Hand-over after the visit to the palletizing customer

They supply robots to machine builders, who put them into bagging lines for cement, mortar and feed. They want a bag palletizing robot, complete with its bag gripper, 300 a year. The controller cabinet stands outside the cell and isn't ours.

What it has to do:
- Carry 100 kg at the tool flange, gripper included. The heaviest bag is 50 kg.
- Reach 2.65 m from its swivel axis to the wrist, which their standard cells are laid out for.
- Fill a 1.2 x 1.0 m pallet whose middle is 1.5 m from the swivel axis, from a 150 mm pallet deck up to a 2.0 m stack, with bags lying either way.
- Handle 500 bags an hour.
- Take filled bags up to 550 mm long, 340 wide and 130 to 190 thick.
- Lift them off driven rollers, 50 mm across at 90 mm pitch, with 60 mm free below their tops and open sides. The rollers run toward the robot and may slope by 10°.
- Keep hold of the bag, and stay where it is, if current or air fails.

What it has to fit:
- The tool flange must take their other tools: 63 mm centring recess 8 deep, six M10 on a 125 mm circle, and two 10 mm pin holes on the same circle.
- No more than 1.4 x 1.1 m of floor, anchored. Under 2,000 kg complete, for their hall crane.
- Users shift cells by fork truck, with forks 120 mm wide and 50 thick.
- Three-phase 400 V at the cabinet; air at 6 bar through a 10 mm hose.

The halls are full of dust and get splashed at cleaning: IP54.

On our side there is a general machine shop with sheet-metal, welding, gear-cutting and paint departments. Foundries, forges, moulders, spring makers, heat treaters and the usual catalogue suppliers are within reach.

**Design reasoning**

**What the pallet and the bag ask for**

The farthest bag centre is 1.93 m out and 0.23 m aside, so 1.94 m from the swivel axis. With 50 kg for the bag, the gripper may weigh 50 kg. 500 bags an hour leave 7.2 s each.

**1. Five driven axes, no levelling rods**

A four-axis arm with parallel rods keeps the gripper level without a motor, but it can't tilt to rollers that slope by 10°. I drive swivel, shoulder, elbow, bend and turn. The bend costs a motor and a shaft train.

**2. Link lengths and a 1,055 mm pedestal**

The shoulder is 312 mm out and 670 mm up, the lower arm 1,075 mm, and elbow to wrist √(1,280² + 225²) = 1,300 mm. With the lower arm at its 76° limit and the line from elbow to wrist level, the reach is 312 + 1,043 + 1,300 = 2,655 mm.

For the top layer, with the gripper clear above the bags already laid, the wrist stands about 2.79 m above the floor. An arm bolted to the floor reaches only 1.38 m there, short of 1.94. On the pedestal it reaches 2.43 m, and 2.13 m at the bottom layer.

**3. Springs carry nearly half of the shoulder's load**

At full reach the shoulder sees an estimated 6,520 N m. The 25 N m motor gives 25 x 192.75 x 0.8 = 3,850 N m continuously; without help it would have to be a 42 N m motor.

Two nested compression springs, 56 N/mm together, pull on a crank 200 mm behind the shoulder. At 76° they are compressed by 265 mm: 14.8 kN x 0.2 m = 2,950 N m. About 3,570 N m is left. With the arm upright the pull passes through the axis.

**4. Wrist motors at the elbow**

Two wrist motors weigh 22 kg. Moved 1.28 m out to the wrist they would add 280 N m at the shoulder, all that its drive has left at full reach. They sit above the elbow and drive a tube and a shaft inside it, through mitre gears, to two reducers in the wrist.

The forearm is aluminium for the same reason: in iron, its plain 138 mm tube alone would be 12 kg heavier, or 200 N m.

**5. Torque against need**

| Axis | Rated / peak, N m | Speed | Worst need |
|---|---|---|---|
| Swivel | 3,130 / 7,800 | 110°/s | about 1,750 kg m²: full speed in 0.43 s at peak |
| Shoulder | 3,850 / 11,500 | 110°/s | about 3,800 N m, with the lower arm 50° forward and the forearm level |
| Elbow | 3,700 / 9,300 | 110°/s | wrist and load 160 kg x 9.81 x 1.3 m = 2,040 N m, plus the forearm |
| Bend | 412 / 1,029 | 150°/s | 90 N m on the 10° slope |
| Turn | 412 / 1,029 | 220°/s | turning the bag |

Bag and gripper hang about 52 kg m below the bend axis, so 412 N m holds them against 7.9 m/s² sideways. All five reducers are cycloidal units whose main bearings are the joint's own; the bend has one more bearing, in the yoke's far cheek.

**6. Cables through the swivel**

Looped round the 540 mm turret, cables would have to pay out 0.85 m for each half turn. Instead the swivel reducer is hollow, and a fixed tube of 76 mm bore takes eleven torsion cables and the air hose up the axis. The main harness then runs inside the lower arm, from axis to axis. A rotary union under the flange keeps the turn from winding up cable and hose.

**7. Two combs instead of suction or a clamp**

Dusty paper seals badly against suction cups, and a side clamp would squeeze a soft bag out of shape. Two combs of eight 12.7 mm steel tines at 90 mm pitch swing in between the rollers.

- A 550 mm bag lies on six tines of each comb, so each of these carries (490 + 80 N) / 12 = 48 N. If the bag hangs limp between the tips, that acts 143 mm from the tine's leg and bends it with 34 MPa below its holder.
- The tips dip 36 mm as the combs swing. They need 49 mm below the roller tops. Beside bags already laid they have to stay above these, so a thick bag drops by up to 240 mm; to be tested.
- Bag and press ask (245 + 40 N) x 0.096 m = 27 N m of each comb if the bag spreads over the tines up to the guides, and 40 if it hangs limp between their tips. A 40 mm cylinder at 6 bar gives 754 N x 0.0586 m = 44 N m.
- The valves' springs shut the combs without current. The cylinders' 860 N locks hold 50 N m without air.
- Plates 380 mm apart guide the bag's sides, and a plate with 100 mm stroke presses on it with 80 N.

**8. Making 300 a year**

- Sand castings, machined: base in grey iron; turret, lower arm, elbow housing and balancer can in ductile iron; forearm, wrist housing and yoke in aluminium A356. Cores make the rooms for gears and cables, and the volume repays patterns. They ask for draft, stock on machined faces, and risers or chills at heavy places.
- Welded S235 plate and tube: the pedestal. Its top is milled after welding.
- Laser-cut sheet and plate: flat covers and most of the gripper's frame, with no tooling.
- Turned C45: pins, stubs, hubs and sleeves. Seal tracks are hardened, and journals ground after welding.
- 42CrMo4 spur gears: hobbed, hardened and ground on the flanks.
- Bought: motors with brakes and absolute encoders, reducers, mitre gears, bearings, seals, cylinders, valves, rotary union, sensors and plugs.

**9. Keeping dust out and oil in**

Foam strips seal base and valve box, a gland the cable tube, and grommets the lower arm and the gripper's deck. The three main reducers run in grease, the wrist's gears in oil behind lip seals.

**Order of assembly**

1. Weld, mill and paint the pedestal; press in its two locating pins.
2. Join turret, swivel reducer and base on the bench, fit cable tube and gland, and bolt this to the pedestal.
3. Fit the swivel motor, the shoulder reducer, the lower arm and the shoulder motor.
4. Close the balancer in a press. Two jack screws hold its rod out until the pins are in.
5. Build the shafts into wrist housing and forearm, bolt these, the wrist motors and the elbow reducer to the elbow housing, and hang it on the arm. Then fit the elbow motor.
6. Add yoke, wrist reducers, gear cartridges, flange, rotary union and gripper.
7. Pull the cables, fill grease and oil, and master the joints by their gauge holes.

For service, the gear cartridges draw out sideways once the torque fork, the cable clip, the gear cover and their wheels are off, and the encoder battery is changed from outside.

**Check against the brief**

| Target | Verdict |
|---|---|
| 100 kg, gripper included | To be weighed: an estimated 44 kg of gripper leaves 56 for the 50 kg bag |
| 2.65 m reach | Met: 2,655 mm |
| Pallet to a 2.0 m stack | Met: 2.13 m at the bottom and 2.43 m at the top, against 1.94 |
| 500 bags an hour | To be tested: two 90° swings take 2.5 s and two comb strokes 1.2 s of 7.2 s |
| Bag sizes | Met: 643 mm across the tines, 380 between the guides, 116 to 216 under the press |
| Rollers | Met: 12.7 mm tines in 40 mm gaps, 49 of 60 mm depth |
| 10° slope | Torque met; the bag's grip on the tines to be tested |
| Holding without current or air | To be tested: motor brakes, valve springs and the cylinders' locks are there for it |
| Tool flange | Met: 63 mm recess 8 deep, six M10 and two 10 mm pin holes on a 125 mm circle; ISO 9409 tools need an adapter |
| 1.4 x 1.1 m floor | Met: 1,240 x 980 mm, with six 26 mm holes for anchors; the pull on these is still to be worked out |
| Under 2,000 kg | Met: an estimated 1,694 kg |
| 120 x 50 mm forks | Met: 142.9 x 66.7 mm openings |
| 400 V, 6 bar, 10 mm hose | Met: 400 V motors, comb cylinders worked out at 6 bar, and a union for the 10 mm hose |
| IP54 | To be tested |

**Trade-offs I accept, and what stays open**

- The shoulder has only 7% in hand at full reach, about 1% with the lower arm 50° forward, and none without its springs; the moving parts must still be weighed. That stays open: if they are heavier than estimated, the shoulder needs stronger springs or a larger motor. So that a broken spring can't let the arm fall, the shoulder motor's brake has to hold it alone, with 1.3 x 6,520 / 192.75 = 44 N m, as the load is an estimate. All three main motors are ordered with a brake of 44 N m. It may make them longer than drawn; behind the shoulder's there is room.
- The small mitre gears' flanks see an estimated 1,280 MPa at the turn's peak; life to be tested.
- Only the controller limits the swivel, the elbow's outward end, the bend and the turn. Base and turret have seats for stop blocks that a cell adds. As an arm that runs on could break through the fence, every robot must come with swivel blocks and a buffered stop at the elbow's outward end, both worked out for full speed, at which the swivel alone carries 0.5 x 1,750 x 1.92² = 3.2 kJ; the swivel loses part of its full turn. The seats, 258 mm from the axis, must become stronger too: the swivel's peak torque alone presses with 7,800 N m / 0.258 m = 30 kN, and their two M12 hold about 20 kN by friction.
- Flank grinding and shot-peening of the springs go out to suppliers, and the large castings' edges are deburred by hand.

**An arm that could run on**

The need for hard stops is missed: the model that follows doesn't have the swivel blocks, the stop at the elbow's outward end or strong enough seats yet. This holds up its release.

design.py (build123d, millimetres) builds the pieces and their assembly, and ends with product, the parts list, where each made piece names the folder of its shop programs. Its other words: bodies: what moves as one, the first standing still; joins: how the copies of a body hold; joints: a tree, each at 0 in the pose drawn; stops: copies that meet at the end of a range; loops: pins that close a linkage; couples: gears, screws, belts and cables; springs: their two ends; cables: drawn only; order: each copy with the way it comes from, and how far; show: about six seconds of the product at work; stands: false if it is held, hung or bolted down; mounted: what a wall, door or bench holds; yearly: how many are made in a year; spec: the ratings, loads, sizes and flows of such a product; drives: what moves each axis; tools: tool points with their payload. Part 1 of 5:

FILE: design.py
"""Five-axis bag palletizing robot, 100 kg and 2.65 m, with its fork gripper and pedestal."""
import functools
import math
from bisect import bisect
from collections import defaultdict, namedtuple
from contextlib import contextmanager
from itertools import accumulate

from build123d import *


# ---- axes; the arm points toward -x
PEDESTAL_H = 1055
SHOULDER = (-312, 670)  # x, z from the swivel axis at the base's underside
ARM, FOREARM_RISE, FOREARM, HAND = 1075, 225, 1280, 215
LEAN, DIP, COMB_OPEN = 17, 24, 35
SHOULDER_BACK, SHOULDER_FORWARD, ELBOW_INSIDE, BEND_LIMIT = 60, 76, (15, 250), 125

# ---- stock and fits
THIN, SHEET, PLATE, THICK, SQUARE_BAR = 1.52, 3.04, 9.53, 12.7, 25.4
PLAY, TIGHT, BACKLASH = 0.05, 0.03, 0.15  # a pilot's play and a press fit's interference come off, or on, the shaft
MILLED_PLAY, MILLED_TIGHT = 0.12, 0.07  # the same in the large milled seats; a reducer's h7 pilot has PLAY
EDGE_BREAK = 0.4  # open cut edges are broken at 45 degrees, and drawn so where they are ground
PITCH = {3: 0.5, 4: 0.7, 5: 0.8, 6: 1, 8: 1.25, 10: 1.5, 12: 1.75, 16: 2, 20: 2.5}
CLEAR = {3: 3.4, 4: 4.5, 5: 5.5, 6: 6.6, 8: 9, 10: 11, 12: 13.5, 16: 17.5, 20: 22}
HEAD = {3: 5.5, 4: 7, 5: 8.5, 6: 10, 8: 13, 10: 16, 12: 18, 16: 24, 20: 30}  # ISO 4762
WASHERS, SEAT_STOCK = {8: (16, 8.4, 1.6), 10: (20, 10.5, 2), 12: (24, 13, 2.5), 20: (37, 21, 3)}, 2  # ISO 7089: outside, bore, thickness; what is milled off a washer's cast seat
BEARINGS = {"6001": (12, 28, 8), "6002": (15, 32, 9), "6801": (12, 21, 5), "6008": (40, 68, 15), "6010": (50, 80, 16), "6909": (45, 68, 12), "6820": (100, 125, 13)}
BIG_BORE, BIG_SEAT, BIG_W = BEARINGS["6008"]
RING_TIGHT, SMALL_RING_TIGHT = 0.03, 0.02  # N7: it comes off the seat of an outer ring that has a shoulder on one side only
PIVOT_SEAT, CHEEK_SEAT, SMALL_SEAT = BIG_SEAT - RING_TIGHT, BEARINGS["6820"][1] - RING_TIGHT, BEARINGS["6001"][1] - SMALL_RING_TIGHT
SHIM, SHIMS, GAUGE_HOLE = 1, {12: 17, 40: 47, 45: 52}, (6, 8)  # laminated shims as sold: thickness, bore and outside; diameter and depth of a mastering hole
Key = namedtuple("Key", "width height sunk length")  # DIN 6885 A
MAIN_KEY, PINION_KEY, STUB_KEY, SMALL_KEY = Key(10, 8, 5, 45), Key(8, 7, 4, 32), Key(6, 6, 3, 18), Key(4, 4, 2.5, 12)
Pin = namedtuple("Pin", "d head seat shank tight land")  # locating pins: diameter and length of head and shank, the shank's interference, a diamond head's lands
BASE_PIN, UNION_PIN, FLANGE_PIN = Pin(20, 20, 16, 20, TIGHT, 2), Pin(10, 8, 10, 12, 0.02, 1.2), Pin(6, 8.7, 5, 8, 0.02, 1.2)
Fitting = namedtuple("Fitting", "thread pitch hose height reach knob")  # push-in elbows
DRAIN_ELBOW, THROTTLE, FITTING_THREAD = Fitting(8, 1.25, 10, 24, 26, ()), Fitting(9.73, 0.907, 6, 10, 20, ((5, 18, 21), (9, 21, 27))), 6  # M8 and G1/8

# ---- bought drives
Motor = namedtuple("Motor", "flange plate pilot circle screw flats corners body cap nose shaft shoulder reach key")
MAIN_MOTOR = Motor(174, 16, 114.3, 200, 12, 160, 176, 188, 212, 238, 32, 8, 70, MAIN_KEY)
WRIST_MOTOR = Motor(130, 13, 110, 145, 8, 118, 128, 182, 202, 222, 24, 25, 66, PINION_KEY)
Reducer = namedtuple("Reducer", "ratio length body flange seat back end carrier bore case_bolts out_bolts case_ring face_ring through", defaults=(False,))  # bolts: size, count, circle; O-rings: bore, cord
SWIVEL_RV = Reducer(35.6, 146, 330, 390, 26, 56, 110, 290, 110, (12, 16, 360), (16, 12, 220), (325, 3), (185, 3))
SHOULDER_RV = Reducer(192.75, 137, 284, 325, 75, 100, 112, 250, 48, (12, 16, 305), (16, 12, 190), (279, 3), (155, 3))
ELBOW_RV = Reducer(185, 125, 255, 295, 70, 93, 104, 220, 48, (10, 16, 275), (16, 12, 164), (250, 3), (129, 3))
WRIST_RV = Reducer(81, 62, 130, 159, 22, 38, 50, 104, 32, (6, 12, 145), (10, 6, 84), (127, 2), (40, 2))
BEND_RV, TURN_RV = WRIST_RV._replace(out_bolts=(8, 12, 84), face_ring=(96, 2), through=True), WRIST_RV  # the first is bolted through its carrier

# ---- gears: module, teeth
CENTRE_GEAR, SWIVEL_PINION, WRIST_PINION, WRIST_WHEEL = (3, 96), (3, 18), (2.5, 32), (2.5, 42)
LARGE_MITRE, SMALL_MITRE = (2.5, 23), (2.5, 18)  # with a load factor of 1.9 the small pairs' flanks bear 810 MPa at the turn's rated torque and 1,280 at its peak
MITRE_TOE = {LARGE_MITRE: 0.81, SMALL_MITRE: 0.68}  # where the teeth begin, as a share of the cone; the small pair runs inside the large one
SMALL_CROWN, LARGE_FRONT = 46.6, 23.7  # the small gears' tips are turned to this diameter and the large ones faced back to here, so that each can be drawn out past the other

# ---- shaft seals of the oil rooms; the gap between lip and bearing is packed with grease
Seal = namedtuple("Seal", "outside bore width")
CHEEK_SEAL, FRONT_SEAL, REAR_SEAL, INNER_SEAL = Seal(120, 100, 8), Seal(72, 48, 8), Seal(62, 48, 8), Seal(20, 14, 5)

# ---- pedestal
PED_LENGTH, PED_FLOOR, PED_TOP, PED_LEAN = 950, (1240, 980), (524, 35), 8.5
PED_TOP_PLATE = 38.1  # the top is milled flat within 0.2 after welding
PED_LIP, PED_BEND, PED_END_X, PED_END_FOOT = 42, 16, 445, 200
FORK_TUBE, FORK_Y = (152.4, 76.2, 4.76), 305

# ---- base
BASE_FRONT, BASE_REAR, BASE_HALF, FOOT_H, BASE_H, REAR_H, NECK = -345, 430, 255, 35, 165, 200, (424, 266)
DECK = (120, 150)  # underside and top of the floor that carries the reducer
TUBE_D, TUBE_BORE, TUBE_FOOT, TUBE_TOP, BASE_SEAL = 85, 76.2, DECK[0] - 5, 366, (12, 4.5)
BASE_PADS = [(-267, 228), (285, 215)]  # middle of each pair of anchor bolts, mirrored in y
BOLT_PAIR, SOCKET_AT, SOCKET_PLATE, EARTH_AT = 84, (0, 84), (300, 116), (-130, 130)

# ---- turret
TURRET_Z, TURRET_TOP, TURRET_D, GEAR_ROOF = 270, 365, 540, 340
WALL_Y, DRUM_D, DRUM_Y, HOOD = (-25, 10), 440, 90, (330, 286, -78)
SWIVEL_MOTOR_Z, SWIVEL_MOTOR_WAY, SHOULDER_MOTOR_Y = 510, -76, -14
SHELF_BOSS, LUG_POCKET = ((70, -280), 26, 392), (256, 16, (316, 342))  # place, diameter and top; where the pockets in the foot's lugs begin, and their height
SWIVEL_SEAL, HOOD_HOLE, HARNESS_AT, HARNESS_H = (110, 12), (-47, 412), (0, 200), 51
CENTRE_BEARING_Z, SWIVEL_SEAL_Z, PINION_BEARING_Z = 330, 345, 360
TRUNNION, BALANCER_Y, LUG_HALF, PIN_SEAT, PIN_SHOULDER = (340, 670), 155, 187, 55, 47
WALL_OUTLINE = [(-255, 300), (-385, 360, 60), (-432, 452, 60), (-440, 640), (-312, 815), (-185, 885, 90), (35, 788, 160), (250, 776, 200), (422, 712, 70), (362, 592, 80), (260, 468, 90), (256, 300)]
FAR_LUG_OUTLINE = [(50, 345), (50, 560, 120), (290, 752, 80), (425, 715, 60), (365, 590, 60), (280, 480, 60), (280, 345)]

# ---- balancer, along its rod from the trunnions
CRANK, CAN_D, CAN_BORE, CAN_REAR, CAN_WALL, CAN_FRONT, CAN_NOSE, CAN_BOSS = 200, 270, 232, -160, 272, 300, 322, 140
ROD_D, EYE, EYE_R, EYE_REACH, PISTON_Z, PISTON_H, GUIDE_D = 50, 38.1, 46, 95, -125, 24, 20
ROD_BUSH, BUSH_CLOSES, WIPER_W, JACK_CIRCLE = (62, 32), 0.06, 7, 100  # the bush's outside and length, and what its bore loses when it is pressed in
Spring = namedtuple("Spring", "wire outer coils free")
# Shot-peened and preset. Together 56 N/mm, 4.6 to 14.8 kN; the shear stress swings by 290 MPa to a lean of 60 degrees and by 420 to the limit.
OUTER_SPRING, INNER_SPRING = Spring(20.637, 220, 6.5, 480), Spring(15.875, 165, 9, 480)

# ---- lower arm: height, front, rear, near, far, fullness, parting
ARM_ROWS = [(-172, -182, 150, 156, 315, 5, 250), (30, -190, 150, 156, 315, 5, 250), (140, -208, 134, 156, 315, 5, 250), (240, -218, 104, 156, 315, 5, 250),
            (350, -218, 94, 158, 315, 5, 250), (480, -208, 94, 163, 315, 5, 250), (610, -192, 96, 168, 315, 5, 250), (720, -176, 100, 172, 315, 5, 250),
            (830, -164, 114, 176, 315, 5, 250), (950, -166, 152, 178, 315, 5, 250), (1050, -176, 178, 178, 315, 5, 250), (1253, -178, 180, 178, 315, 5, 250)]
ARM_WALL, ARM_WEB, ARM_FAR, ARM_POCKET, HEAD_FACE, CRANK_Y = 13, 35, 322, 260, 172, (180, 250)
STOP_WAY, STOP_R, STOP_HALF, STOP_Y, BUFFER_H = 36, 266, 55, 60, 15
BACK_STOP_HALF, ELBOW_STOP, ELBOW_STOP_R, ELBOW_STOP_Y, OVERRUN = 35, (22, 205, 275), 222, 159, 2  # a buffer meets its stop OVERRUN degrees past the limit
COVER_D, GROMMET = 296, (70, 4)

# ---- elbow housing and forearm
CASE_FRONT, CASE_REAR, CASE_HALF, ELBOW_MOTOR_Y, ELBOW_DRUM_Y, WRIST_MOTOR_Y = -240, -117, 135, 46, 145, 67
BRACKET_AT, BRACKET_H, BRACKET_RISE, WHEEL_ROOM_END = (-178, 225), 181, 75, -138
DIMPLE = (24, 16, 3)  # mouth, floor and depth of the cast room for the screw on the inner shaft's end
GEAR_ROOM, FOREARM_PILOT, FOREARM_NOSE, NOSE_PILOT, NOSE_FLANGE = (-202, -129), 130, 205, 112, 18
FOREARM_D, FOREARM_BORE, COLLAR_D, BELL_D, BELL_FLANGE = 138, 118, 164, 270, 25
PADS_AT, CLIPS_AT, CLIP_Y = (515, 690, 865), (400, 820), 80
STUB_FRONT, STUB_REAR, STUB, GEAR_STUB, DRIVE_TUBE = 34, 1113, (23, 52, 80, 105), (27, 44, 72, 97), (38.1, 3.175)
SHAFT_BAR, SHAFT_D, MITRE_NOSE, SPACER_D, BEND_WHEEL_W, TURN_WHEEL_W, TURN_WHEEL_L = 14.287, 12, 17, 14.5, 16, 12, 17
PINION_L, PINION_W, WASHER, WHEEL_WASHER = 42, 18, (34, 4), (16, 3)
BEND_WHEEL_TIGHT = 0.01  # the keyed wheel is a light press, so that the bearing inside its stub floats
STUB_CLOSES = 0.01  # what the gear stub's bore loses when the mitre gear is pressed on

# ---- wrist
TONGUE_D, TONGUE_Y, NECK_D, TONGUE_BORE, HUB_PILOT = 132, (-50, 45), 94, 66, 72
CHEEK_D, NEAR_CHEEK, FAR_CHEEK, FAR_LOBES, SKIRT_Z = 194, (-74, -56), (52, 107), (152, 140), -186
SLEEVE_D, SLEEVE_FLANGE, SLEEVE, CAP_Y, CAP_DISH = 50, 72, (32, 76, 80), (-102, -130), (104, 2)
FLANGE_D, FLANGE_H, FLANGE_PILOT = 160, 17, (63, 8)

# ---- harness: each line's diameter and its place, in steps from the trunk's middle or as x and y in the cable tube
TRUNK_STEP, TRUNK_Y = 12, 10
TRUNK_LINES = {"elbow power": (11, -1, -1), "elbow encoder": (6, -1, 0), "bend power": (9, 0, -1), "bend encoder": (6, 0, 0), "turn power": (9, -1, 1), "turn encoder": (6, 0, 1), "tool cable": (7, 1, 1), "air": (10, 1, 0)}
TURRET_LINES = {"swivel power": (11, 6, -22), "swivel encoder": (6, 19, -18), "shoulder power": (11, -19, -17), "shoulder encoder": (6, -7, -25)}
GLAND_H, CLIP_BORE, CLIP_AT = 30, 17, (24, 12.5)
SWIVEL_CLIP_AT, SHOULDER_CLIP_AT = (-81, 490), (-110, 436)

# ---- gripper, from the tool flange
UNION_D, UNION_H, FRAME_X, FRAME_Y, CHANNEL = 146, 76, 240, 340, (63.5, 50.8, 4.76)
UNION_NECK, UNION_RING, UNION_BLOCK, UNION_OUTLET = 112, (-54, -14), (20, 134, (-50, -18)), (14, 16)  # the block's half width, reach and height; the outlets' diameter and length
PIVOT, BAR_AT, COMB_ARM_X, COMB_LENGTH, COMB_SHAFT = (225, -220), (3, -238), 193, 670, 20
COMB_ARM_W, HOLDER_FORK = 19.05, (36, 4)  # the fork's diameter, and how far it reaches up the bar
TINES, TINE_PITCH, TINE_D, TINE_KNEE, TINE_REACH, TINE_BEND, TINE_CHAMFER, HOLDER = 8, 90, 12.7, -315, 160, 20, 1.5, (24, 40, 22)
STUD_AT, ROD_PIN, SLEEVE_FOOT, EYE_W, LUG_W, COMB_BORE = (285, -198), (45, -235), 14, 16, 15.88, 40
CLEVIS_SCREW, EYE_PLAY, LUG_JAW = (12, 50, 10, 16), 1, 12  # the shoulder's diameter and length, the thread's
GUIDE_BAR_AT, GUIDE_Y, GUIDE_Z, GUIDE_LENGTH, HANGER_X = (160, -232), 190, (-505, -372), 650, 150
PRESS_Z, PRESS_STROKE, PRESS_PLATE = -305, 100, (380, 200)
BOX_AT, BOX, BOX_POST_X, SONAR_AT, HOSE_POST_AT = (0, 265), (300, 130, 72), 130, (-160, -190), (0, -180)
SONAR_HEAD_AT = (0, -135)  # y and z on the front frame side
BOARD, BOARD_CORNER, BOARD_HOLES, SPACER_H = (90, 60, 1.6), 3, (80, 50), 7
VALVE_PLUGS, SENSOR_PLUGS = (-30, (-8, 5, 18)), (26, (-14, -6, 2, 10, 18))  # x, and each y, on the valve board
TOOL_PLUG, PLUG_TOP, VALVE_X, SUPPLY_H, SILENCER = (-1, -20), 16, (-28, 0, 28), 6, (16, 32)


# ================================================================ features
ADD, CUT, KEEP = Mode.ADD, Mode.SUBTRACT, Mode.INTERSECT
X, Y, Z = Vector(1, 0, 0), Vector(0, 1, 0), Vector(0, 0, 1)
ALONG = {"x": X, "y": Y, "z": Z}
MIDDLE = (0, 0)


def polar(r, angle, centre=MIDDLE):
    return (centre[0] + r * math.cos(math.radians(angle)), centre[1] + r * math.sin(math.radians(angle)))


def circle(count, d, start=0, centre=MIDDLE):
    return [polar(d / 2, start + k * 360 / count, centre) for k in range(count)]


def grid(us, vs):
    return [(u, v) for u in us for v in vs]


def moved(places, by):
    return [(u + by[0], v + by[1]) for u, v in places]


def both(size, middle=0):
    return (middle - size, middle + size)


def spot(axis, place, height):
    """A point from its height along an axis and its two other coordinates."""
    u, v = place
    return Vector({"x": (height, u, v), "y": (u, height, v), "z": (u, v, height)}[axis])


def across(axis, height):
    return Plane(spot(axis, MIDDLE, height), Y if axis == "x" else X, -Y if axis == "y" else ALONG[axis])


def facing(point, way, x=None):
    """The place of a piece whose z points along way."""
    way = Vector(way)
    return Plane(Vector(point), x or (X if abs(way.X) < 0.9 else Y).cross(way).cross(way) * -1, way).location


def polygon(corners):
    """Corners are (u, v), or (u, v, radius)."""
    corners = [c for k, c in enumerate(corners) if c[:2] != corners[k - 1][:2]]
    with BuildSketch(mode=Mode.PRIVATE) as sketch:
        turn = sum(a[0] * b[1] - b[0] * a[1] for a, b in zip(corners, [*corners[1:], corners[0]]))
        Polygon(*[c[:2] for c in corners][::1 if turn > 0 else -1], align=None)
        for u, v, radius in (c for c in corners if len(c) == 3 and c[2]):
            fillet(sketch.vertices().sort_by_distance((u, v, 0))[0], radius)
    return sketch.sketch


def rect(us, vs, radius=0):
    return polygon([(us[0], vs[0], radius), (us[1], vs[0], radius), (us[1], vs[1], radius), (us[0], vs[1], radius)])


def disc(d, *places):
    with BuildSketch(mode=Mode.PRIVATE) as sketch:
        with Locations(*(places or [MIDDLE])):
            Circle(d / 2)
    return sketch.sketch


def link(d1, at1, d2, at2):
    """Two discs and what lies between their tangents."""
    way = math.degrees(math.atan2(at2[1] - at1[1], at2[0] - at1[0]))
    side = math.degrees(math.acos((d1 - d2) / 2 / math.dist(at1, at2)))
    with BuildSketch(mode=Mode.PRIVATE) as sketch:
        with BuildLine():
            a = ThreePointArc(*[polar(d1 / 2, way + t, at1) for t in (side, 180, -side)])
            b = ThreePointArc(*[polar(d2 / 2, way + t, at2) for t in (-side, 0, side)])
            Line(a @ 1, b @ 0)
            Line(b @ 1, a @ 0)
        make_face()
    return sketch.sketch


def octagon(flats, corners):
    cut = corners / math.sqrt(2) - flats / 2
    return polygon([(u * a, v * b) for a, b, order in ((1, 1, 1), (-1, 1, -1), (-1, -1, 1), (1, -1, -1)) for u, v in [(flats / 2, cut), (cut, flats / 2)][::order]])


def slab(axis, sketch, span, mode=ADD, edge=0):
    """Extrudes a sketch along an axis between two heights; edge rounds both rims."""
    solid = extrude(across(axis, min(span)) * sketch, abs(span[1] - span[0]), dir=ALONG[axis], mode=Mode.PRIVATE).solid() if edge else None
    if edge:
        return add(solid.fillet(edge, rims(solid, Axis((0, 0, 0), ALONG[axis]))), mode=mode)
    return extrude(across(axis, min(span)) * sketch, abs(span[1] - span[0]), dir=ALONG[axis], mode=mode)


def spin(axis, profile, centre=MIDDLE, mode=ADD):
    """Revolves a profile of (diameter, height) or (diameter, height, radius) about an axis."""
    origin, out = spot(axis, centre, 0), Y if axis == "x" else X
    sketch = polygon([(p[0] / 2, *p[1:]) for p in profile])
    return revolve(Plane(origin, out, out.cross(ALONG[axis])) * sketch, Axis(origin, ALONG[axis]), mode=mode)


def ring(outer, inner, low, high):
    return [(inner, low), (outer, low), (outer, high), (inner, high)]


def stepped(*steps, ease=0.5, inside=False):
    """One side of a turned profile from (diameter, from, to) steps; each edge that stands out is chamfered."""
    points, out = [], -1 if inside else 1
    for k, (d, a, b) in enumerate(steps):
        way = math.copysign(ease, b - a)
        first, last = (d > 0 and (n in (-1, len(steps)) or (steps[n][0] - d) * out < -3 * ease) for n in (k - 1, k + 1))
        points += [(d - 2 * ease * out, a), (d, a + way)] if first else [(d, a)]
        points += [(d, b - way), (d - 2 * ease * out, b)] if last else [(d, b)]
    return points


Turned = namedtuple("Turned", "outside inside", defaults=(None,))  # both from the low end to the high end


def turn(shape):
    inside = shape.inside or [(0, shape.outside[0][1]), (0, shape.outside[-1][1])]
    spin("z", [*shape.outside, *inside[::-1]])


Holes = namedtuple("Holes", "points way d depth kind through head sink", defaults=("drill", True, None, None))


def holes(axis, places, height, way, d, depth, **more):
    """A set of holes from a face at this height; way is 1 or -1 along the axis."""
    return Holes([spot(axis, p, height) for p in places], ALONG[axis] * way, d, depth, **more)


def clear(axis, places, height, way, size, depth, sunk=0):
    return holes(axis, places, height, way, CLEAR[size], depth, head=(HEAD[size] + 1 + (size > 6), sunk) if sunk else None)


def tapped(axis, places, height, way, size, depth, through=False):
    return holes(axis, places, height, way, size, depth, kind="tap", through=through)


def reamed(axis, places, height, way, d, depth, through=False):
    return holes(axis, places, height, way, d, depth, kind="ream", through=through)


def dowel_holes(axis, places, height, way, d, depth):
    """Blind, and reamed right to the floor."""
    return holes(axis, places, height, way, d, depth, kind="dowel", through=False)


def ream_drill(d):
    return d - (0.2 if d <= 13 else 0.5)


def drill(*sets):
    for h in sets:
        with Locations(*[facing(p, -h.way) for p in h.points]):
            if h.head:
                CounterBoreHole(h.d / 2, h.head[0] / 2, h.head[1], h.depth)
            elif h.sink:
                CounterSinkHole(h.d / 2, h.sink / 2, h.depth, 90)
            else:
                Hole(h.d / 2, h.depth + h.through)
            if h.kind == "tap" and not h.through:
                Hole((h.d - PITCH[h.d]) / 2, h.depth + 2 * PITCH[h.d])
            if h.kind == "ream" and not h.through:
                Hole(ream_drill(h.d) / 2, h.depth + 1)


def gauge_hole(axis, place, height, way):
    """Each joint has one on either side."""
    return reamed(axis, [place], height, way, *GAUGE_HOLE)


Mouth = namedtuple("Mouth", "point way d length")
LEAD_IN = math.tan(math.radians(30))


def mouth(axis, place, height, way, d, length=1):
    """The lead-in of a bore that begins at this height; it is 2 long where a seal passes."""
    return Mouth(spot(axis, place, height), ALONG[axis] * way, d, length)


def lead_in(*mouths):
    for m in mouths:
        with Locations(facing(m.point, m.way)):
            Cone(m.d / 2 + m.length * LEAD_IN, m.d / 2 - LEAD_IN, m.length + 1, align=(Align.CENTER, Align.CENTER, Align.MIN), mode=CUT)


Slot = namedtuple("Slot", "point up along width length depth")  # the point is the middle of its mouth


def washer_seats(bolts, size, rim_d, width):
    """Milled flats for the washers behind a flange along x, each cut from the nearest of four sides; a spot-facer has no room there"""
    half, slots = WASHERS[size][0] / 2 + 0.5, []
    for p in bolts.points:
        up = max((Y, -Y, Z, -Z), key=p.dot)
        rise = rim_d / 2 - p.dot(up)
        slots.append(Slot(p + up * rise - X * width / 2, up, X.cross(up), width, 2 * half + width, rise + half))
    return slots


def cut_slots(slots):
    for s in slots:
        with BuildSketch(Plane(s.point, s.along, s.up), mode=Mode.PRIVATE) as outline:
            SlotOverall(s.length, s.width)
        extrude(outline.sketch, s.depth, dir=-s.up, mode=CUT)


def threads(*sets, male=False, pitch=None):
    return [{"male": male, "d": h.d, "pitch": pitch or PITCH[h.d], "from": list(p), "to": list(p + h.way * h.depth)} for h in sets for p in h.points]


def keyway(key, d, span):
    """In a hub along z, toward +x."""
    slab("z", rect((0, keyway_top(key, d)), both(key.width / 2)), span, CUT)


def keyway_top(key, d):
    return d / 2 - key.sunk + key.height + 0.2


def keyseat(key, d, middle):
    """In a shaft along z, toward +x."""
    slab("x", link(key.width, (0, middle - (key.length - key.width) / 2), key.width, (0, middle + (key.length - key.width) / 2)), (d / 2 - key.sunk, d), CUT)


def tip_d(gear):
    return gear[0] * (gear[1] + 2)


def centres(a, b):
    return a[0] * (a[1] + b[1]) / 2


def half_tooth(module, teeth, r):
    """Degrees from the middle of a 20 degree involute tooth to its flank at radius r."""
    involute, pitch = lambda t: math.tan(t) - t, module * teeth / 2
    base = pitch * math.cos(math.radians(20))
    return math.degrees((math.pi * module / 2 - BACKLASH) / (2 * pitch) + involute(math.radians(20)) - involute(math.acos(base / max(r, base))))


def cut_teeth(gear, span):
    """Cuts the gaps of a spur gear along z; a tooth stays on +x."""
    module, teeth = gear
    root, tip = module * (teeth / 2 - 1.25), module * (teeth / 2 + 1.1)
    foot = max(root, module * teeth / 2 * math.cos(math.radians(20)))
    flank = lambda side, r: polar(r, 180 / teeth + side * (180 / teeth - half_tooth(module, teeth, r)))
    with BuildSketch(mode=Mode.PRIVATE) as gap:
        with BuildLine():
            for side in (1, -1):
                ThreePointArc(*[flank(side, r) for r in (foot, (foot + tip) / 2, tip)])
            Polyline(*[flank(side, r) for side, r in ((1, foot), *([(1, root), (-1, root)] if foot > root else []), (-1, foot))])
            Polyline(flank(1, tip), polar(tip + module, 180 / teeth), flank(-1, tip))
        make_face()
    slab("z", Sketch([gap.face().rotate(Axis.Z, k * 360 / teeth) for k in range(teeth)]), span, CUT)


def flat(sketch, thickness, *sets):
    """A piece cut from sheet, on z = 0."""
    with BuildPart() as part:
        slab("z", sketch, (0, thickness))
        drill(*sets)
    return part.part


def rims(part, axis):
    """The edges round both ends of an extruded part."""
    levels = part.edges().group_by(axis)
    return levels[0] + levels[-1]


def turned(shape, *sets):
    with BuildPart() as part:
        turn(shape)
        drill(*sets)
    return part.part


def revolved(profile):
    with BuildPart() as part:
        spin("z", profile)
    return part.part


# ---- lofted bodies
def section(x, y0, y1, z0, z1, n, mid, slope):
    """The outline across X at x. n: 2 an ellipse, 6 nearly square. Both halves lean in from mid by slope, the draft."""
    y, half, edges = (y0 + y1) / 2, (y1 - y0) / 2, []
    for high in (z1 - mid, z0 - mid):
        lean = min(slope * abs(high), 0.6 * half)
        turns = [k * math.pi / 400 for k in range(401)]
        rise = [abs(math.sin(t)) ** (2 / n) if 0 < k < 400 else 0 for k, t in enumerate(turns)]
        fine = [Vector(x, y + (half - lean * r) * math.copysign(abs(math.cos(t)) ** (2 / n), math.cos(t)), mid + high * r) for t, r in zip(turns, rise)]
        run = [0, *accumulate((b - a).length for a, b in zip(fine, fine[1:]))]
        spots = [(bisect(run, s := run[-1] * k / 12) - 1, s) for k in range(1, 12)]
        points = [fine[0], *(fine[i] + (fine[i + 1] - fine[i]) * ((s - run[i]) / (run[i + 1] - run[i])) for i, s in spots), fine[-1]]
        ways = [Vector(0, -lean, way * high).normalized() * (run[-1] / 12) for way in (1, -1)]
        edges.append(Edge.make_spline(points, ways, parameters=list(range(13)), scale=False))
    return Wire(edges)


def barrel(row, depth):
    """Rows that close an end as a barrel about Z."""
    x, y0, y1, z0, z1, n, mid = row
    y, out = (y0 + y1) / 2, []
    for f in (0.12, 0.2, 0.3, 0.4, 0.5, 0.6, 0.7, 0.8, 0.87, 0.93, 0.97, 0.99, 1):
        fz = 1 - (1 - f) ** 4 * 1.3
        out.append((x + depth * (1 - math.sqrt(1 - f * f)), y + (y0 - y) * f, y + (y1 - y) * f, mid + (z0 - mid) * fz, mid + (z1 - mid) * fz, n, mid))
    return out


def even(rows, count=40):
    """Rows at even steps, on curves that pass through the given ones and never overshoot them."""
    steps = [math.hypot(b[0] - a[0], max(abs(v - u) for u, v in zip(a[1:5], b[1:5]))) for a, b in zip(rows, rows[1:])]
    rates = [[(v - u) / h for u, v in zip(a, b)] for a, b, h in zip(rows, rows[1:], steps)]
    slopes = [rates[0], *([2 * p * q / (p + q) if p * q > 0 else 0 for p, q in zip(a, b)] for a, b in zip(rates, rates[1:])), rates[-1]]
    out = []
    for i in range(count):
        s, k = i * sum(steps) / (count - 1), 0
        while k < len(steps) - 1 and s > steps[k]:
            s, k = s - steps[k], k + 1
        t, h = s / steps[k], steps[k]
        out.append([(1 + 2 * t) * (1 - t) ** 2 * a + t * (1 - t) ** 2 * h * p + t * t * (3 - 2 * t) * b + t * t * (t - 1) * h * q for a, b, p, q in zip(rows[k], rows[k + 1], slopes[k], slopes[k + 1])])
    return out


def limb(rows, ends, at, wall=0, draft=1.5):
    """A smooth solid along the plane's X through rows, with a barrel at each end; with wall, the room inside it."""
    rows = [(r[0], r[1] + wall, r[2] - wall, r[3] + wall, r[4] - wall, *r[5:]) for r in rows]
    first, last = (rows[0][0] + wall, *rows[0][1:]), (rows[-1][0] - wall, *rows[-1][1:])
    rows = even([*barrel(first, ends[0] - wall), *rows[1:-1], *barrel(last, wall - ends[1])[::-1]])
    near = [(rows[max(k - 1, 0)], rows[min(k + 1, len(rows) - 1)]) for k in range(len(rows))]
    steep = [min(math.hypot(1, max(abs(b[1] - a[1]), abs(b[2] - a[2])) / (b[0] - a[0])), 4) for a, b in near]
    return Solid.make_loft([at * section(*r, math.tan(math.radians(draft)) * s) for r, s in zip(rows, steep)])


# ================================================================ bought parts
@functools.cache
def make_screw(size, length):
    """ISO 4762."""
    head = HEAD[size]
    with BuildPart() as part:
        spin("z", [(0, -length), (size - 1.2, -length), (size, 0.6 - length), (size, 0), (head, 0), (head, 0.9 * size), (0.89 * head, size), (0, size)])
        with BuildSketch(Plane.XY.offset(size)):
            RegularPolygon({3: 2.5, 4: 3, 5: 4, 6: 5, 8: 6, 10: 8, 12: 10, 16: 14, 20: 17}[size] / 2, 6, major_radius=False)
        extrude(amount=-0.55 * size, mode=CUT)
    return part.part


@functools.cache
def make_set_screw(size, length):
    """ISO 4026."""
    with BuildPart() as part:
        spin("z", [(0, -length), (size - 1.2, -length), (size, 0.6 - length), (size, 0), (0, 0)])
        with BuildSketch():
            RegularPolygon(size / 4, 6, major_radius=False)
        extrude(amount=-size / 2, mode=CUT)
    return part.part


def make_blanking_plug(size, length):
    """Its thin flange draws up against the face round the hole."""
    with BuildPart() as part:
        spin("z", [(0, -length), (size - 1.2, -length), (size, 0.6 - length), (size, 0), (size + 5, 0), (size + 4, 1.5), (0, 1.5)])
        with BuildSketch(Plane.XY.offset(1.5)):
            RegularPolygon(size / 4, 6, major_radius=False)
        extrude(amount=-size / 2, mode=CUT)
    return part.part


def make_button_screw(size, length):
    """ISO 7380."""
    with BuildPart() as part:
        spin("z", [(0, -length), (size - 1.2, -length), (size, 0.6 - length), (size, 0), (1.75 * size, 0), (1.75 * size, 0.08 * size), (1.58 * size, 0.24 * size, 0.4 * size), (0.7 * size, 0.55 * size), (0, 0.55 * size)])
        with BuildSketch(Plane.XY.offset(0.55 * size)):
            RegularPolygon(size * 5 / 16, 6, major_radius=False)
        extrude(amount=-0.35 * size, mode=CUT)
    return part.part


def make_countersunk_screw(size, length):
    """ISO 10642."""
    with BuildPart() as part:
        spin("z", [(0, -length), (size - 1.2, -length), (size, 0.6 - length), (size, -0.62 * size), (2.24 * size, 0), (0, 0)])
        with BuildSketch():
            RegularPolygon(size * 5 / 16, 6, major_radius=False)
        extrude(amount=-0.45 * size, mode=CUT)
    return part.part


def make_shoulder_screw(d, length, size, thread):
    """ISO 7379."""
    with BuildPart() as part:
        turn(Turned(stepped((size, -length - thread, -length - 2), (size - 2.3, -length - 2, -length), (d - PLAY, -length, 0), (1.5 * d, 0, 0.75 * d), ease=0.3)))
        with BuildSketch(Plane.XY.offset(0.75 * d)):
            RegularPolygon(d / 4, 6, major_radius=False)
        extrude(amount=-0.4 * d, mode=CUT)
    return part.part


def make_lock_nut(size):
    """ISO 7040."""
    flats, metal, height = {8: (13, 6.8, 9.2), 10: (16, 8.4, 11.4)}[size]
    with BuildPart() as part:
        with BuildSketch():
            RegularPolygon(flats / 2, 6, major_radius=False)
        extrude(amount=metal)
        spin("z", [(0, metal), (0.94 * flats, metal), (0.8 * flats, height), (0, height)])
        slab("z", disc(size), (0, height), CUT)
    return part.part


def make_locating_pin(pin, diamond=True):
    """Its shank is pressed in below z = 0. A diamond pin bears only on two lands toward y, so its hole may be off along x: by 0.25 in the base, 0.2 at the union and 0.12 in the turn reducer."""
    d, head, seat, shank, tight, land = pin
    top, waist = d - (PLAY if diamond else 0.02), 0.68 * d
    with BuildPart() as part:
        spin("z", [(0, -shank), (seat - 1, -shank), (seat + tight, 1 - shank), (seat + tight, 0), (top, 0), (top, head - d / 4), (top - 0.15 * d, head), (0, head)])
        if diamond:
            slab("z", disc(2 * d) - polygon([(land / 2, -d / 2), (waist / 2, 0), (land / 2, d / 2), (-land / 2, d / 2), (-waist / 2, 0), (-land / 2, -d / 2)]), (0, head), CUT)
    return part.part


def make_grease_nipple():
    """DIN 71412 A."""
    with BuildPart() as part:
        spin("z", [(0, -5.5), (7, -5.5), (8, -5), (8, 3), (4.8, 6), (6.5, 7.5), (4, 9.5), (0, 9.5)])
        with BuildSketch():
            RegularPolygon(5, 6, major_radius=False)
        extrude(amount=3)
    return part.part


def make_elbow_fitting(fitting):
    """It is screwed into z = 0, and swivels so that its hose leaves along +x."""
    body = fitting.hose + 6
    with BuildPart() as part:
        turn(Turned(stepped((fitting.thread, -FITTING_THREAD, 0), (13, 0, fitting.height + body / 2 + 2), *fitting.knob)))
        slab("x", disc(min(body, 12), (0, fitting.height)), (0, 10))
        spin("x", [(0, 9), (body, 9), (body, fitting.reach - 3), (body - 2, fitting.reach - 3), (body - 2, fitting.reach), (0, fitting.reach)], (0, fitting.height))
    return part.part


def make_dowel(d, length):
    """ISO 2338."""
    return turned(Turned(stepped((d, 0, length), ease=0.4)))


def make_key(key):
    """Lies along z, its underside on x = 0."""
    with BuildPart() as part:
        slab("x", link(key.width, (0, (key.width - key.length) / 2), key.width, (0, (key.length - key.width) / 2)), (0, key.height))
    return part.part


def make_bearing_ring(code, outer):
    bore, outside, width = BEARINGS[code]
    between = bore + 0.32 * (outside - bore)
    race = [(between, 0), (between, width / 4), (between + 1, width / 2), (between, 3 * width / 4), (between, width)]
    return revolved([*race, *((outside if outer else bore, z) for z in (width, 0))])


def make_plain_bearing(code):
    """A ball bearing inside a bought unit, drawn as one ring"""
    bore, outside, width = BEARINGS[code]
    return revolved(ring(outside, bore, 0, width))


def make_shim(bore):
    """Laminated, and peeled to set a mitre gear's mesh."""
    return revolved(ring(SHIMS[bore], bore + 0.1, 0, SHIM))


def make_o_ring(bore, cord):
    with BuildPart() as part:
        Torus((bore + cord) / 2, cord / 2)
    return part.part


# ---- servo motors: the flange's face is z = 0, the shaft points to -z, the sockets to +x
O_RING_CORD, O_RING_GROOVE, SOCKET_H = 3, (4, 2.4), 6


def motor_bolts(m, centre=MIDDLE):
    return circle(4, m.circle, 45, centre)


def motor_room(m):
    """Front bearing, winding, rear bearing and brake along the motor, and the bearings' size."""
    return (2, 17), (26, m.body - 62), (m.body - 55, m.body - 40), (m.body - 35, m.body - 4), (m.shaft + 8, m.shaft + 40)


def power_socket(m):
    return Vector(m.flats / 2 + SOCKET_H, -m.flats / 8, 50)


def encoder_socket(m):
    return Vector(m.flats / 4 + 2, 0, (m.cap + m.nose) / 2)


def make_motor_stator(m):
    front, winding, rear, brake, (journal, seat) = motor_room(m)
    socket, groove = power_socket(m), m.pilot + 6 + O_RING_CORD
    with BuildPart() as part:
        slab("z", rect(both(m.flange / 2), both(m.flange / 2), m.screw), (0, m.plate))
        slab("z", octagon(m.flats, m.corners), (m.plate, m.body))
        slab("z", disc(m.pilot - PLAY), (-4, 0))
        slab("x", rect(both(19, socket.Y), both(19, socket.Z), 4), (m.flats / 2 - 1, socket.X))
        slab("x", disc(22, (socket.Y, socket.Z)), (socket.X - 12, socket.X), CUT)
        spin("z", [(0, -4), (journal + 1, -4), (journal + 1, front[0]), (seat, front[0]), (seat, winding[0] - 4), (0.58 * m.flats, winding[0] - 4), (0.58 * m.flats, rear[0]),
                   (seat, rear[0]), (seat, brake[0]), (0.8 * m.flats, brake[0]), (0.8 * m.flats, m.body), (0, m.body)], mode=CUT)
        spin("z", ring(groove + O_RING_GROOVE[0], groove - O_RING_GROOVE[0], 0, O_RING_GROOVE[1]), mode=CUT)
        drill(clear("z", motor_bolts(m), m.plate, -1, m.screw, m.plate))
    return part.part


def motor_end_hole(m):
    return tapped("z", [MIDDLE], -m.reach, 1, m.key.width, 3 * m.key.width)


def motor_key_z(m):
    return -(m.shoulder + m.reach) / 2


def make_motor_rotor(m):
    _, winding, _, brake, (journal, _) = motor_room(m)
    with BuildPart() as part:
        turn(Turned(stepped((m.shaft, -m.reach, -m.shoulder), (journal - PLAY, -m.shoulder, winding[0]), (0.58 * m.flats - 2, *winding), (journal - PLAY, winding[1], brake[1]), (12, brake[1], m.cap - 6))))
        keyseat(m.key._replace(width=m.key.width - 0.02), m.shaft, motor_key_z(m))  # P9: the key is pressed in
        drill(motor_end_hole(m))
    return part.part


def make_motor_bearing(m):
    front, *_, (journal, seat) = motor_room(m)
    return revolved(ring(seat, journal, 0, front[1] - front[0]))


def make_motor_brake(m):
    *_, brake, (journal, _) = motor_room(m)
    return revolved(ring(0.8 * m.flats, journal + 0.5, *brake))


def make_motor_encoder(m):
    socket = encoder_socket(m)
    with BuildPart() as part:
        loft([Plane.XY.offset(m.body + h) * octagon(m.flats - less, m.corners - 1.6 * less) for h, less in ((0, 0), (0.6 * (m.cap - m.body), 2), (m.cap - m.body, 14))], ruled=True)
        spin("z", [(0, m.cap), (m.flats / 2 + 6, m.cap), (m.flats / 2, m.nose, 5), (0, m.nose)])
        slab("x", disc(17, (socket.Y, socket.Z)), (0, socket.X + 2))
        slab("x", disc(11, (socket.Y, socket.Z)), (socket.X - 6, socket.X + 2), CUT)
        slab("z", disc(12.5), (m.body, m.cap - 5), CUT)
        for place in circle(4, m.corners - 36, 45):
            slab("z", disc(9, place), (m.cap - 5, m.cap), CUT)
    return part.part


def make_plug(spigot, depth, size, length):
    """An angled plug: it goes in along -z and its lead leaves along -y."""
    with BuildPart() as part:
        slab("z", disc(spigot), (-depth, 0))
        slab("z", rect(both(size / 2), both(size / 2), size / 6), (0, length))
    return part.part


POWER_PLUG, ENCODER_PLUG = (22, 11, 36, 24), (11, 7, 15, 14)


# ---- cycloidal reducers: the input side is z = 0, the output face z = length
END_WALL, CARRIER_START, SUN_ROOM = 3, 6, 2  # an input gear's tips stay SUN_ROOM under its reducer's bore
SLEEVE_TOP, SLEEVE_FOOT_Z = TURRET_Z + SWIVEL_RV.seat + 12, -75
# Where the bearings of an input gear begin in its reducer; the shoulder's and the elbow's gear ride on their motors' shafts.
INPUT_BEARINGS = {SWIVEL_RV: ("6820", [-SLEEVE_FOOT_Z - 12 - BEARINGS["6820"][2]]), BEND_RV: ("6002", [CARRIER_START]), TURN_RV: ("6002", [CARRIER_START, 45])}


def case_bolts(r, centre=MIDDLE):
    return circle(*r.case_bolts[1:], 180 / r.case_bolts[1], centre)


def out_bolts(r, centre=MIDDLE, between=False):
    return circle(*r.out_bolts[1:], between * 180 / r.out_bolts[1], centre)


def reducer_room(r):
    """The main bearings' outside, bore and width, where each begins, and the seal's outside and width."""
    outside, section, seal = round(0.925 * r.body), round(0.075 * r.body), round(0.04 * r.body)
    return outside, outside - 2 * section, section, (CARRIER_START + 4, r.end - seal - 2 - section), (r.body + r.carrier) / 2 + 3, seal


def case_ring_z(r):
    """Where the O-ring lies on the pilot that goes into the housing."""
    return r.back + 4 if r.through else r.seat - 6


def make_reducer_case(r):
    outside, _, width, (first, second), seal_d, seal = reducer_room(r)
    hole = BEARINGS["6002"][0] + SUN_ROOM if r == BEND_RV else r.bore  # the bend's input gear comes from the output side
    with BuildPart() as part:
        spin("z", [*stepped((r.body - PLAY, 0, r.seat), (r.flange, r.seat, r.back), (r.body - PLAY, r.back, r.end), ease=1), (seal_d, r.end), (seal_d, r.end - seal),
                   (outside, r.end - seal), (outside, second), (outside - width, second), (outside - width, first + width), (outside, first + width), (outside, END_WALL), (hole, END_WALL), (hole, 0)])
        drill(clear("z", case_bolts(r), r.back, -1, r.case_bolts[0], r.back - r.seat))
        spin("z", ring(r.body + 1, r.case_ring[0], *both(0.7 * r.case_ring[1], case_ring_z(r))), mode=CUT)
        if r in (BEND_RV, TURN_RV):  # for the key, and for the oil
            drill(holes("z", circle(*r.out_bolts[1:], 180 / r.out_bolts[1] - DIP), 0, 1, 15, END_WALL))
    return part.part


def reducer_threads(r):
    return tapped("z", out_bolts(r), r.length, -1, r.out_bolts[0], 2 * r.out_bolts[0])


CARRIER_BOLTS = clear("z", out_bolts(BEND_RV, between=True), CARRIER_START, 1, BEND_RV.out_bolts[0], WRIST_RV.length, sunk=9)
FLANGE_PIN_R, FLANGE_PIN_WAY, FLANGE_PIN_DEPTH = 27, 30, 9  # the pin's head is shut in between the flange and the floor of the carrier's hole


def carrier_bore(r):
    """It seats the input gear's bearings; the bend's also makes room for the mitre gear's hub."""
    if r == BEND_RV:
        return stepped((r.bore, CARRIER_START, r.length - 16), (48, r.length - 16, r.length - 1.5), (60, r.length - 1.5, r.length), inside=True)
    if r not in INPUT_BEARINGS:
        return [(r.bore, CARRIER_START), (r.bore, r.length)]
    code, starts = INPUT_BEARINGS[r]
    _, seat, width = BEARINGS[code]
    return [(seat, CARRIER_START), (seat, starts[-1] + width), (seat - 6, starts[-1] + width), (seat - 6, r.length)]


def make_reducer_carrier(r):
    outside, bore, width, (first, second), _, _ = reducer_room(r)
    steps = (bore + width / 2, CARRIER_START, first - PLAY), (bore - PLAY, first - PLAY, first + width + 1), (outside - width - 1, first + width + 1, second - 1), (bore - PLAY, second - 1, second + width + PLAY)
    with BuildPart() as part:
        turn(Turned(stepped(*steps, (r.carrier - PLAY, second + width + PLAY, r.length)), carrier_bore(r)))
        drill(CARRIER_BOLTS if r.through else reducer_threads(r), *([dowel_holes("z", circle(2, 2 * FLANGE_PIN_R, FLANGE_PIN_WAY), r.length, -1, FLANGE_PIN.d, FLANGE_PIN_DEPTH)] if r == TURN_RV else []))
        spin("z", ring(*both(1.4 * r.face_ring[1], sum(r.face_ring))[::-1], r.length - 0.8 * r.face_ring[1], r.length), mode=CUT)
    return part.part


def make_main_bearing(r):
    outside, bore, width, *_ = reducer_room(r)
    return revolved(ring(outside, bore, 0, width))


def make_lip_seal(outside, bore, width):
    """The lip is drawn as it is before the shaft spreads it."""
    lip, skin = bore - 0.12 * (outside - bore), min(2, (outside - bore) / 5)
    return revolved([(outside, 0), (outside, width), (bore + skin, width), (lip, width / 2), (bore + skin, 0), (bore + 2 * skin, width / 2), (outside - skin, width / 2), (outside - skin, 0)])


def make_shaft_seal(seal):
    """DIN 3760; its rubber case is 0.2 larger than its seat."""
    return make_lip_seal(seal.outside + 0.2, seal.bore, seal.width)


def make_reducer_seal(r):
    *_, outside, width = reducer_room(r)
    return make_lip_seal(outside, r.carrier, width)


INPUT_END = -105
INPUT_SCREW = clear("z", [MIDDLE], INPUT_END, 1, MAIN_MOTOR.key.width, -INPUT_END - MAIN_MOTOR.reach)

def make_input_gear():
    """Of the shoulder's and the elbow's reducer, in the motor's coordinates; a screw draws it onto the shaft's shoulder."""
    m = MAIN_MOTOR
    with BuildPart() as part:
        turn(Turned(stepped((SHOULDER_RV.bore - SUN_ROOM, INPUT_END, -m.shoulder), ease=1)))
        slab("z", disc(m.shaft + 0.02), (-m.reach - 1, 0), CUT)
        keyway(m.key, m.shaft, (-m.reach - 1, 0))
        drill(INPUT_SCREW)
    return part.part


GEAR_W, GEAR_BOLTS = 25, circle(6, 132)
SLEEVE_THREADS = tapped("z", GEAR_BOLTS, 0, -1, 8, 10, through=True)


def make_input_sleeve():
    """Of the hollow swivel reducer; the centre gear sits on z = 0, between a bearing in the reducer and one in the turret."""
    journal, _, width = BEARINGS["6820"]
    lower, upper, shoulder = SLEEVE_FOOT_Z + width + PLAY, CENTRE_BEARING_Z - SLEEVE_TOP, journal + 7
    steps = (journal - PLAY, SLEEVE_FOOT_Z, lower), (shoulder, lower, -10), (150, -10, 0), (SWIVEL_RV.bore - PLAY, 0, 10), (shoulder, 10, upper), (journal, upper, upper + width)
    return turned(Turned(stepped(*steps), [(92, SLEEVE_FOOT_Z), (92, upper + width)]), SLEEVE_THREADS)


MITRE_HUB = {LARGE_MITRE: (BEARINGS["6909"][0], 26.5, STUB_FRONT + GEAR_STUB[0]), SMALL_MITRE: (24, MITRE_NOSE, STUB_FRONT - SHIM)}  # diameter; front and back from the cone's apex
LARGE_BORE, MITRE_SEAT, MITRE_THROAT, MITRE_TIGHT = 30, 36, 29, 0.02  # the large mitre gear is seated and pinned behind its teeth, whose rim stays whole
INPUT_BEARING_AT = -TONGUE_Y[0] - BEARINGS["6909"][2]
# A small mitre gear is pressed onto its key, and a screw draws it against a shim that is peeled until the gear stands within 0.05 of its apex.
MITRE_END, MITRE_KEY_Z = MITRE_NOSE + 0.5, MITRE_NOSE + SMALL_KEY.length / 2 + 1.5
MITRE_THREAD = tapped("z", [MIDDLE], MITRE_END, 1, 4, 11)


def mitre_seat():
    keyseat(SMALL_KEY, SHAFT_D, MITRE_KEY_Z)
    drill(MITRE_THREAD)


def mitre_pins(d):
    """Two radial dowels, from a round of this diameter."""
    return [reamed("x", [(0, MITRE_HUB[LARGE_MITRE][2] - 5.5)], side * d / 2, -side, 4, (d - BEARINGS["6001"][1]) / 2 + 0.5, through=True) for side in (1, -1)]


def make_wrist_input(large):
    """The input gear of a wrist reducer, along z from the apex of its mitre gear."""
    back, (journal, _, width), sun = MITRE_HUB[LARGE_MITRE if large else SMALL_MITRE][2], BEARINGS["6002"], WRIST_RV.bore - SUN_ROOM
    if large:
        far = WRIST_RV.length - TONGUE_Y[0] - CARRIER_START - width
        steps = (MITRE_SEAT + MITRE_TIGHT, STUB_FRONT, back), (BIG_BORE, back, back + 3), (sun, back + 3, far - 1), (journal - PLAY, far - 1, far + width + CARRIER_START)
    else:
        near, far = (IDLER_AT[1] - TURN_INPUT + z for z in INPUT_BEARINGS[TURN_RV][1])
        steps = (SHAFT_D, MITRE_END, back + SHIM), (journal - PLAY, back + SHIM, near + width + PLAY), (journal + 4, near + width + PLAY, near + width + 2), (sun, near + width + 2, far - 2), (journal + 4, far - 2, far - PLAY), (journal - PLAY, far - PLAY, far + width)
    with BuildPart() as part:
        turn(Turned(stepped(*steps, ease=0.5 if large else 0.2)))
        if large:
            drill(*mitre_pins(MITRE_SEAT))
        else:
            mitre_seat()
    return part.part


def make_mitre(gear):
    """A straight mitre gear; its apex is the origin, its hub lies toward +z and a tooth on +x."""
    (module, teeth), (hub, front, back) = gear, MITRE_HUB[gear]
    cone, root2 = module * teeth / math.sqrt(2), math.sqrt(2)
    toe, bore = MITRE_TOE[gear], MITRE_THROAT if gear == LARGE_MITRE else SHAFT_D - MITRE_TIGHT
    at = lambda share, rise: (root2 * share * (cone + rise), share * (cone - rise) / root2)
    heel, virtual = at(1, -1.5 * module), teeth * root2
    flank = [polar(cone + rise, 90 - 180 / virtual + half_tooth(module, virtual, cone + rise)) for rise in (-1.25 * module, -0.5 * module, 0, 0.55 * module, 1.1 * module)]
    gap = [(u * side, v - cone) for side in (1, -1) for u, v in flank[::side]]
    ends = [Wire.make_polygon([Vector((cone + v) / root2, u, (cone - v) / root2) * share for u, v in gap]) for share in (toe - 0.05, 1.05)]
    collar = INPUT_BEARING_AT - SHIM
    rear = [(heel[0], collar), (hub, collar), (hub, back), (MITRE_SEAT, back), (MITRE_SEAT, STUB_FRONT - 0.5), (bore, STUB_FRONT - 0.5)] if gear == LARGE_MITRE else [(hub, heel[1]), (hub, back), (bore, back)]
    with BuildPart() as part:
        spin("z", [(bore, front), (root2 * toe * 2 * cone - 2 * front, front), at(toe, module), at(1, module), heel, *rear])
        add([Solid.make_loft(ends, ruled=True).rotate(Axis.Z, (k + 0.5) * 360 / teeth) for k in range(teeth)], mode=CUT)
        if gear == LARGE_MITRE:
            slab("z", disc(2 * cone), (0, LARGE_FRONT), CUT)
            drill(*mitre_pins(hub))
        else:
            slab("z", disc(SMALL_CROWN), (0, back), KEEP)
            keyway(SMALL_KEY, SHAFT_D, (front, back))
    return part.part


# ================================================================ pedestal
LEAN_RAD = math.radians(PED_LEAN)
PED_KNEE = (PED_TOP[0] / 2 + PED_LIP, PEDESTAL_H - 2 - PED_BEND - PLATE)  # y and z of the bend's centre; the lips stay under the milled face
PED_LEG = (PED_KNEE[1] + PED_BEND * math.sin(LEAN_RAD) - PLATE) / math.cos(LEAN_RAD)
ANCHORS = [(x + step, y * side) for x, y in BASE_PADS for side in (1, -1) for step in both(BOLT_PAIR / 2)]
FLOOR_HOLE, FLOOR_HOLES_AT = 26, grid(both(550), (-430, 0, 430))  # for the floor anchors
END_HOLE, END_HOLES_AT = 14, grid(both(145), [652])
BASE_DOWELS = [(BASE_PADS[0][0], BASE_PADS[0][1]), (BASE_PADS[1][0], -BASE_PADS[1][1])]
TOP_HOLES = tapped("z", ANCHORS, PED_TOP_PLATE, -1, 20, PED_TOP_PLATE, through=True), reamed("z", BASE_DOWELS, PED_TOP_PLATE, -1, BASE_PIN.seat, PED_TOP_PLATE, through=True)


def side_y(z):
    """Where the inside of a pedestal side lies at this height."""
    return PED_KNEE[0] + PED_BEND / math.cos(LEAN_RAD) + (PED_KNEE[1] - z) * math.tan(LEAN_RAD)


def floor_outline():
    return rect(both(PED_FLOOR[0] / 2), both(PED_FLOOR[1] / 2), 6) - disc(FLOOR_HOLE, *FLOOR_HOLES_AT)


def make_pedestal_floor():
    return flat(floor_outline(), PLATE)


def side_outline(top=PED_LEG):
    half, toe = PED_LENGTH / 2, PED_FLOOR[0] / 2 - 4
    return polygon([(-toe, 0), (toe, 0), (toe, 12), (half, 40, 50), (half, top), (-half, top), (-half, 40, 50), (-toe, 12)]) - rect((72, 298), (352, 362)) - rect((-298, -72), (352, 362))


def make_pedestal_side():
    """Its outer face is z = 0, with y up the leg."""
    with BuildPart() as part:
        slab("z", side_outline(), (0, PLATE))
        chamfer(rims(part, Axis.Z).filter_by_position(Axis.Y, 1, PED_LEG - 1), EDGE_BREAK)
        knee = revolve(part.faces().sort_by(Axis.Y)[-1], Axis((0, PED_LEG, PLATE + PED_BEND), X), 90 - PED_LEAN)
        lip = Y.rotate(Axis.X, 90 - PED_LEAN)
        extrude(knee.faces().filter_by(GeomType.PLANE).sort_by(Axis((0, 0, 0), lip))[-1], PED_LIP, dir=lip)
    return part.part


def end_outline():
    under, shoulder = PEDESTAL_H - PED_TOP[1], PED_END_FOOT
    edge = [(side_y(shoulder), shoulder), (side_y(under), under)]
    return polygon([*edge, *[(-y, z) for y, z in edge[::-1]]]) - rect((-284, -84), (222, 302), 10) - disc(END_HOLE, *END_HOLES_AT)


def make_pedestal_end():
    return flat(end_outline(), PLATE)


def top_outline():
    return rect(both(PED_LENGTH / 2), both(PED_TOP[0] / 2))


def make_pedestal_top():
    with BuildPart() as part:
        slab("z", top_outline(), (0, PED_TOP[1]))
        chamfer(rims(part, Axis.Z), EDGE_BREAK)
        drill(*TOP_HOLES)
    return part.part


def fork_tube_section():
    w, h, wall = FORK_TUBE
    return rect(both(w / 2), both(h / 2), 2 * wall) - rect(both(w / 2 - wall), both(h / 2 - wall), wall)


def make_fork_tube():
    with BuildPart() as part:
        slab("x", fork_tube_section(), both(PED_FLOOR[0] / 2))
        chamfer(rims(part, Axis.X), EDGE_BREAK)
    return part.part


# ================================================================ base; stock is what the casting has on its machined faces
BASE_SIDE, REAR_BOX, PAD, BOLT_SEAT = BASE_HALF - 5, 370, (BOLT_PAIR + 60, 54), 252
REAR_SCREWS = grid((-228, -76, 76, 228), (22, 182))
SOCKET_SCREWS = grid((-138, 0, 138), both(48))
BATTERY_AT = (398, 0)
BATTERY_SCREWS = grid([BATTERY_AT[0]], both(64))
SWIVEL_STOP_R = 258
DRAIN_AT = (52, 0)  # the swivel's grease leaves here, under its reducer, by a hose to the socket plate


def stop_seat(way):
    """Two M12 for a stop block, on the base or under the turret."""
    return [polar(SWIVEL_STOP_R, way + side) for side in both(3.5)]


SIDE_THREADS = [tapped("y", grid([392], (73, 134)), side * BASE_HALF, -side, 12, 16) for side in (1, -1)]
BASE_HOLES = [clear("z", ANCHORS, FOOT_H, -1, 20, FOOT_H), reamed("z", BASE_DOWELS, 0, 1, BASE_PIN.d, FOOT_H, through=True),
              clear("z", out_bolts(SWIVEL_RV), DECK[0], 1, 16, DECK[1] - DECK[0]), tapped("x", REAR_SCREWS, BASE_REAR, -1, 6, 12),
              tapped("y", [(u + SOCKET_AT[0], v + SOCKET_AT[1]) for u, v in SOCKET_SCREWS], BASE_SIDE, -1, 6, 12),
              tapped("z", BATTERY_SCREWS, REAR_H, -1, 5, 14), holes("z", [BATTERY_AT], REAR_H, -1, 12, 14),
              tapped("z", [EARTH_AT], DECK[0] + 3, 1, 6, 13), *SIDE_THREADS,
              tapped("z", [p for way in (50, 130, 230, 310) for p in stop_seat(way)], BASE_H, -1, 12, 20), gauge_hole("y", (0, 245), NECK[0] / 2, -1),
              tapped("z", [DRAIN_AT], DECK[0], 1, 8, 10), holes("z", [DRAIN_AT], DECK[0], 1, 6.5, DECK[1] - DECK[0])]
BASE_MOUTHS = mouth("z", MIDDLE, DECK[1] + 8, -1, SWIVEL_RV.carrier), mouth("z", MIDDLE, DECK[0], 1, TUBE_D)


def base_hollow():
    return polygon([(-284, -184, 20), (-165, -184), (-150, -232, 20), (155, -232, 20), (172, -154, 20), (400, -154), (400, 154), (172, 154, 20), (155, 232, 20), (-150, 232, 20), (-165, 184), (-284, 184, 20)])


@functools.cache
def base_casting(stock=0):
    with BuildPart() as part:
        slab("z", rect((BASE_FRONT, -173), both(BASE_HALF), 14) + rect((187, BASE_REAR), both(BASE_HALF), 4) + rect((-200, 200), both(BASE_SIDE)), (3, FOOT_H))
        slab("z", polygon([(-300, -200, 10), (-190, -200, 12), (-173, -BASE_SIDE, 8), (175, -BASE_SIDE, 10), (190, -170, 20), (REAR_BOX + 5, -170),
                           (REAR_BOX + 5, 170), (190, 170, 20), (175, BASE_SIDE, 10), (-173, BASE_SIDE, 8), (-190, 200, 12), (-300, 200, 10)]), (3, BASE_H))
        slab("z", rect((REAR_BOX, BASE_REAR), both(BASE_HALF), 4), (3, REAR_H))
        spin("z", [(0, 150), (NECK[0] + 30, 150), (NECK[0] + 30, 176, 4), (NECK[0], 182, 4), (*NECK, 3), (0, NECK[1])])
        for x, y in BASE_PADS:
            for side in (1, -1):
                slab("z", rect(both(PAD[0] / 2, x), both(PAD[1] / 2 - 1, y * side), 10), (-stock, 4))
        # the hollow, the reducer's seat and the way for the cables
        slab("z", base_hollow(), (-10, DECK[0] + 3), CUT)
        slab("z", rect((225, 400), both(154), 20) + rect((-284, -225), both(184), 20), (100, BASE_H - 16), CUT)
        slab("x", rect(both(214), (36, REAR_H - 14), 12) - rect(both(240), (170, 190)) + rect(both(50), (160, REAR_H - 14)), (REAR_BOX + 14, BASE_REAR), CUT)
        slab("y", rect(both(124, SOCKET_AT[0]), both(36, SOCKET_AT[1]), 10), (200, BASE_HALF), CUT)
        slab("z", disc(BOLT_SEAT), (DECK[0] - stock, DECK[0] + 4))
        spin("z", [(0, 100), (TUBE_D - 2 * stock, 100), (TUBE_D - 2 * stock, DECK[1] + stock), (SWIVEL_RV.carrier - 2 * stock, DECK[1] + stock),
                   (SWIVEL_RV.carrier - 2 * stock, DECK[1] + 8), (400, DECK[1] + 8, 8), (400, NECK[1]), (0, NECK[1])], mode=CUT)
    return part.part


def make_base():
    with BuildPart() as part:
        add(base_casting())
        drill(*BASE_HOLES)
        lead_in(*BASE_MOUTHS)
    return part.part


def make_base_seal():
    """A foam strip round the hollow, drawn before the pedestal squeezes it to the 3 mm under the base."""
    with BuildPart() as part:
        slab("z", offset(base_hollow(), 2 + BASE_SEAL[0], mode=Mode.PRIVATE) - offset(base_hollow(), 2, mode=Mode.PRIVATE), (3 - BASE_SEAL[1], 3))
    return part.part
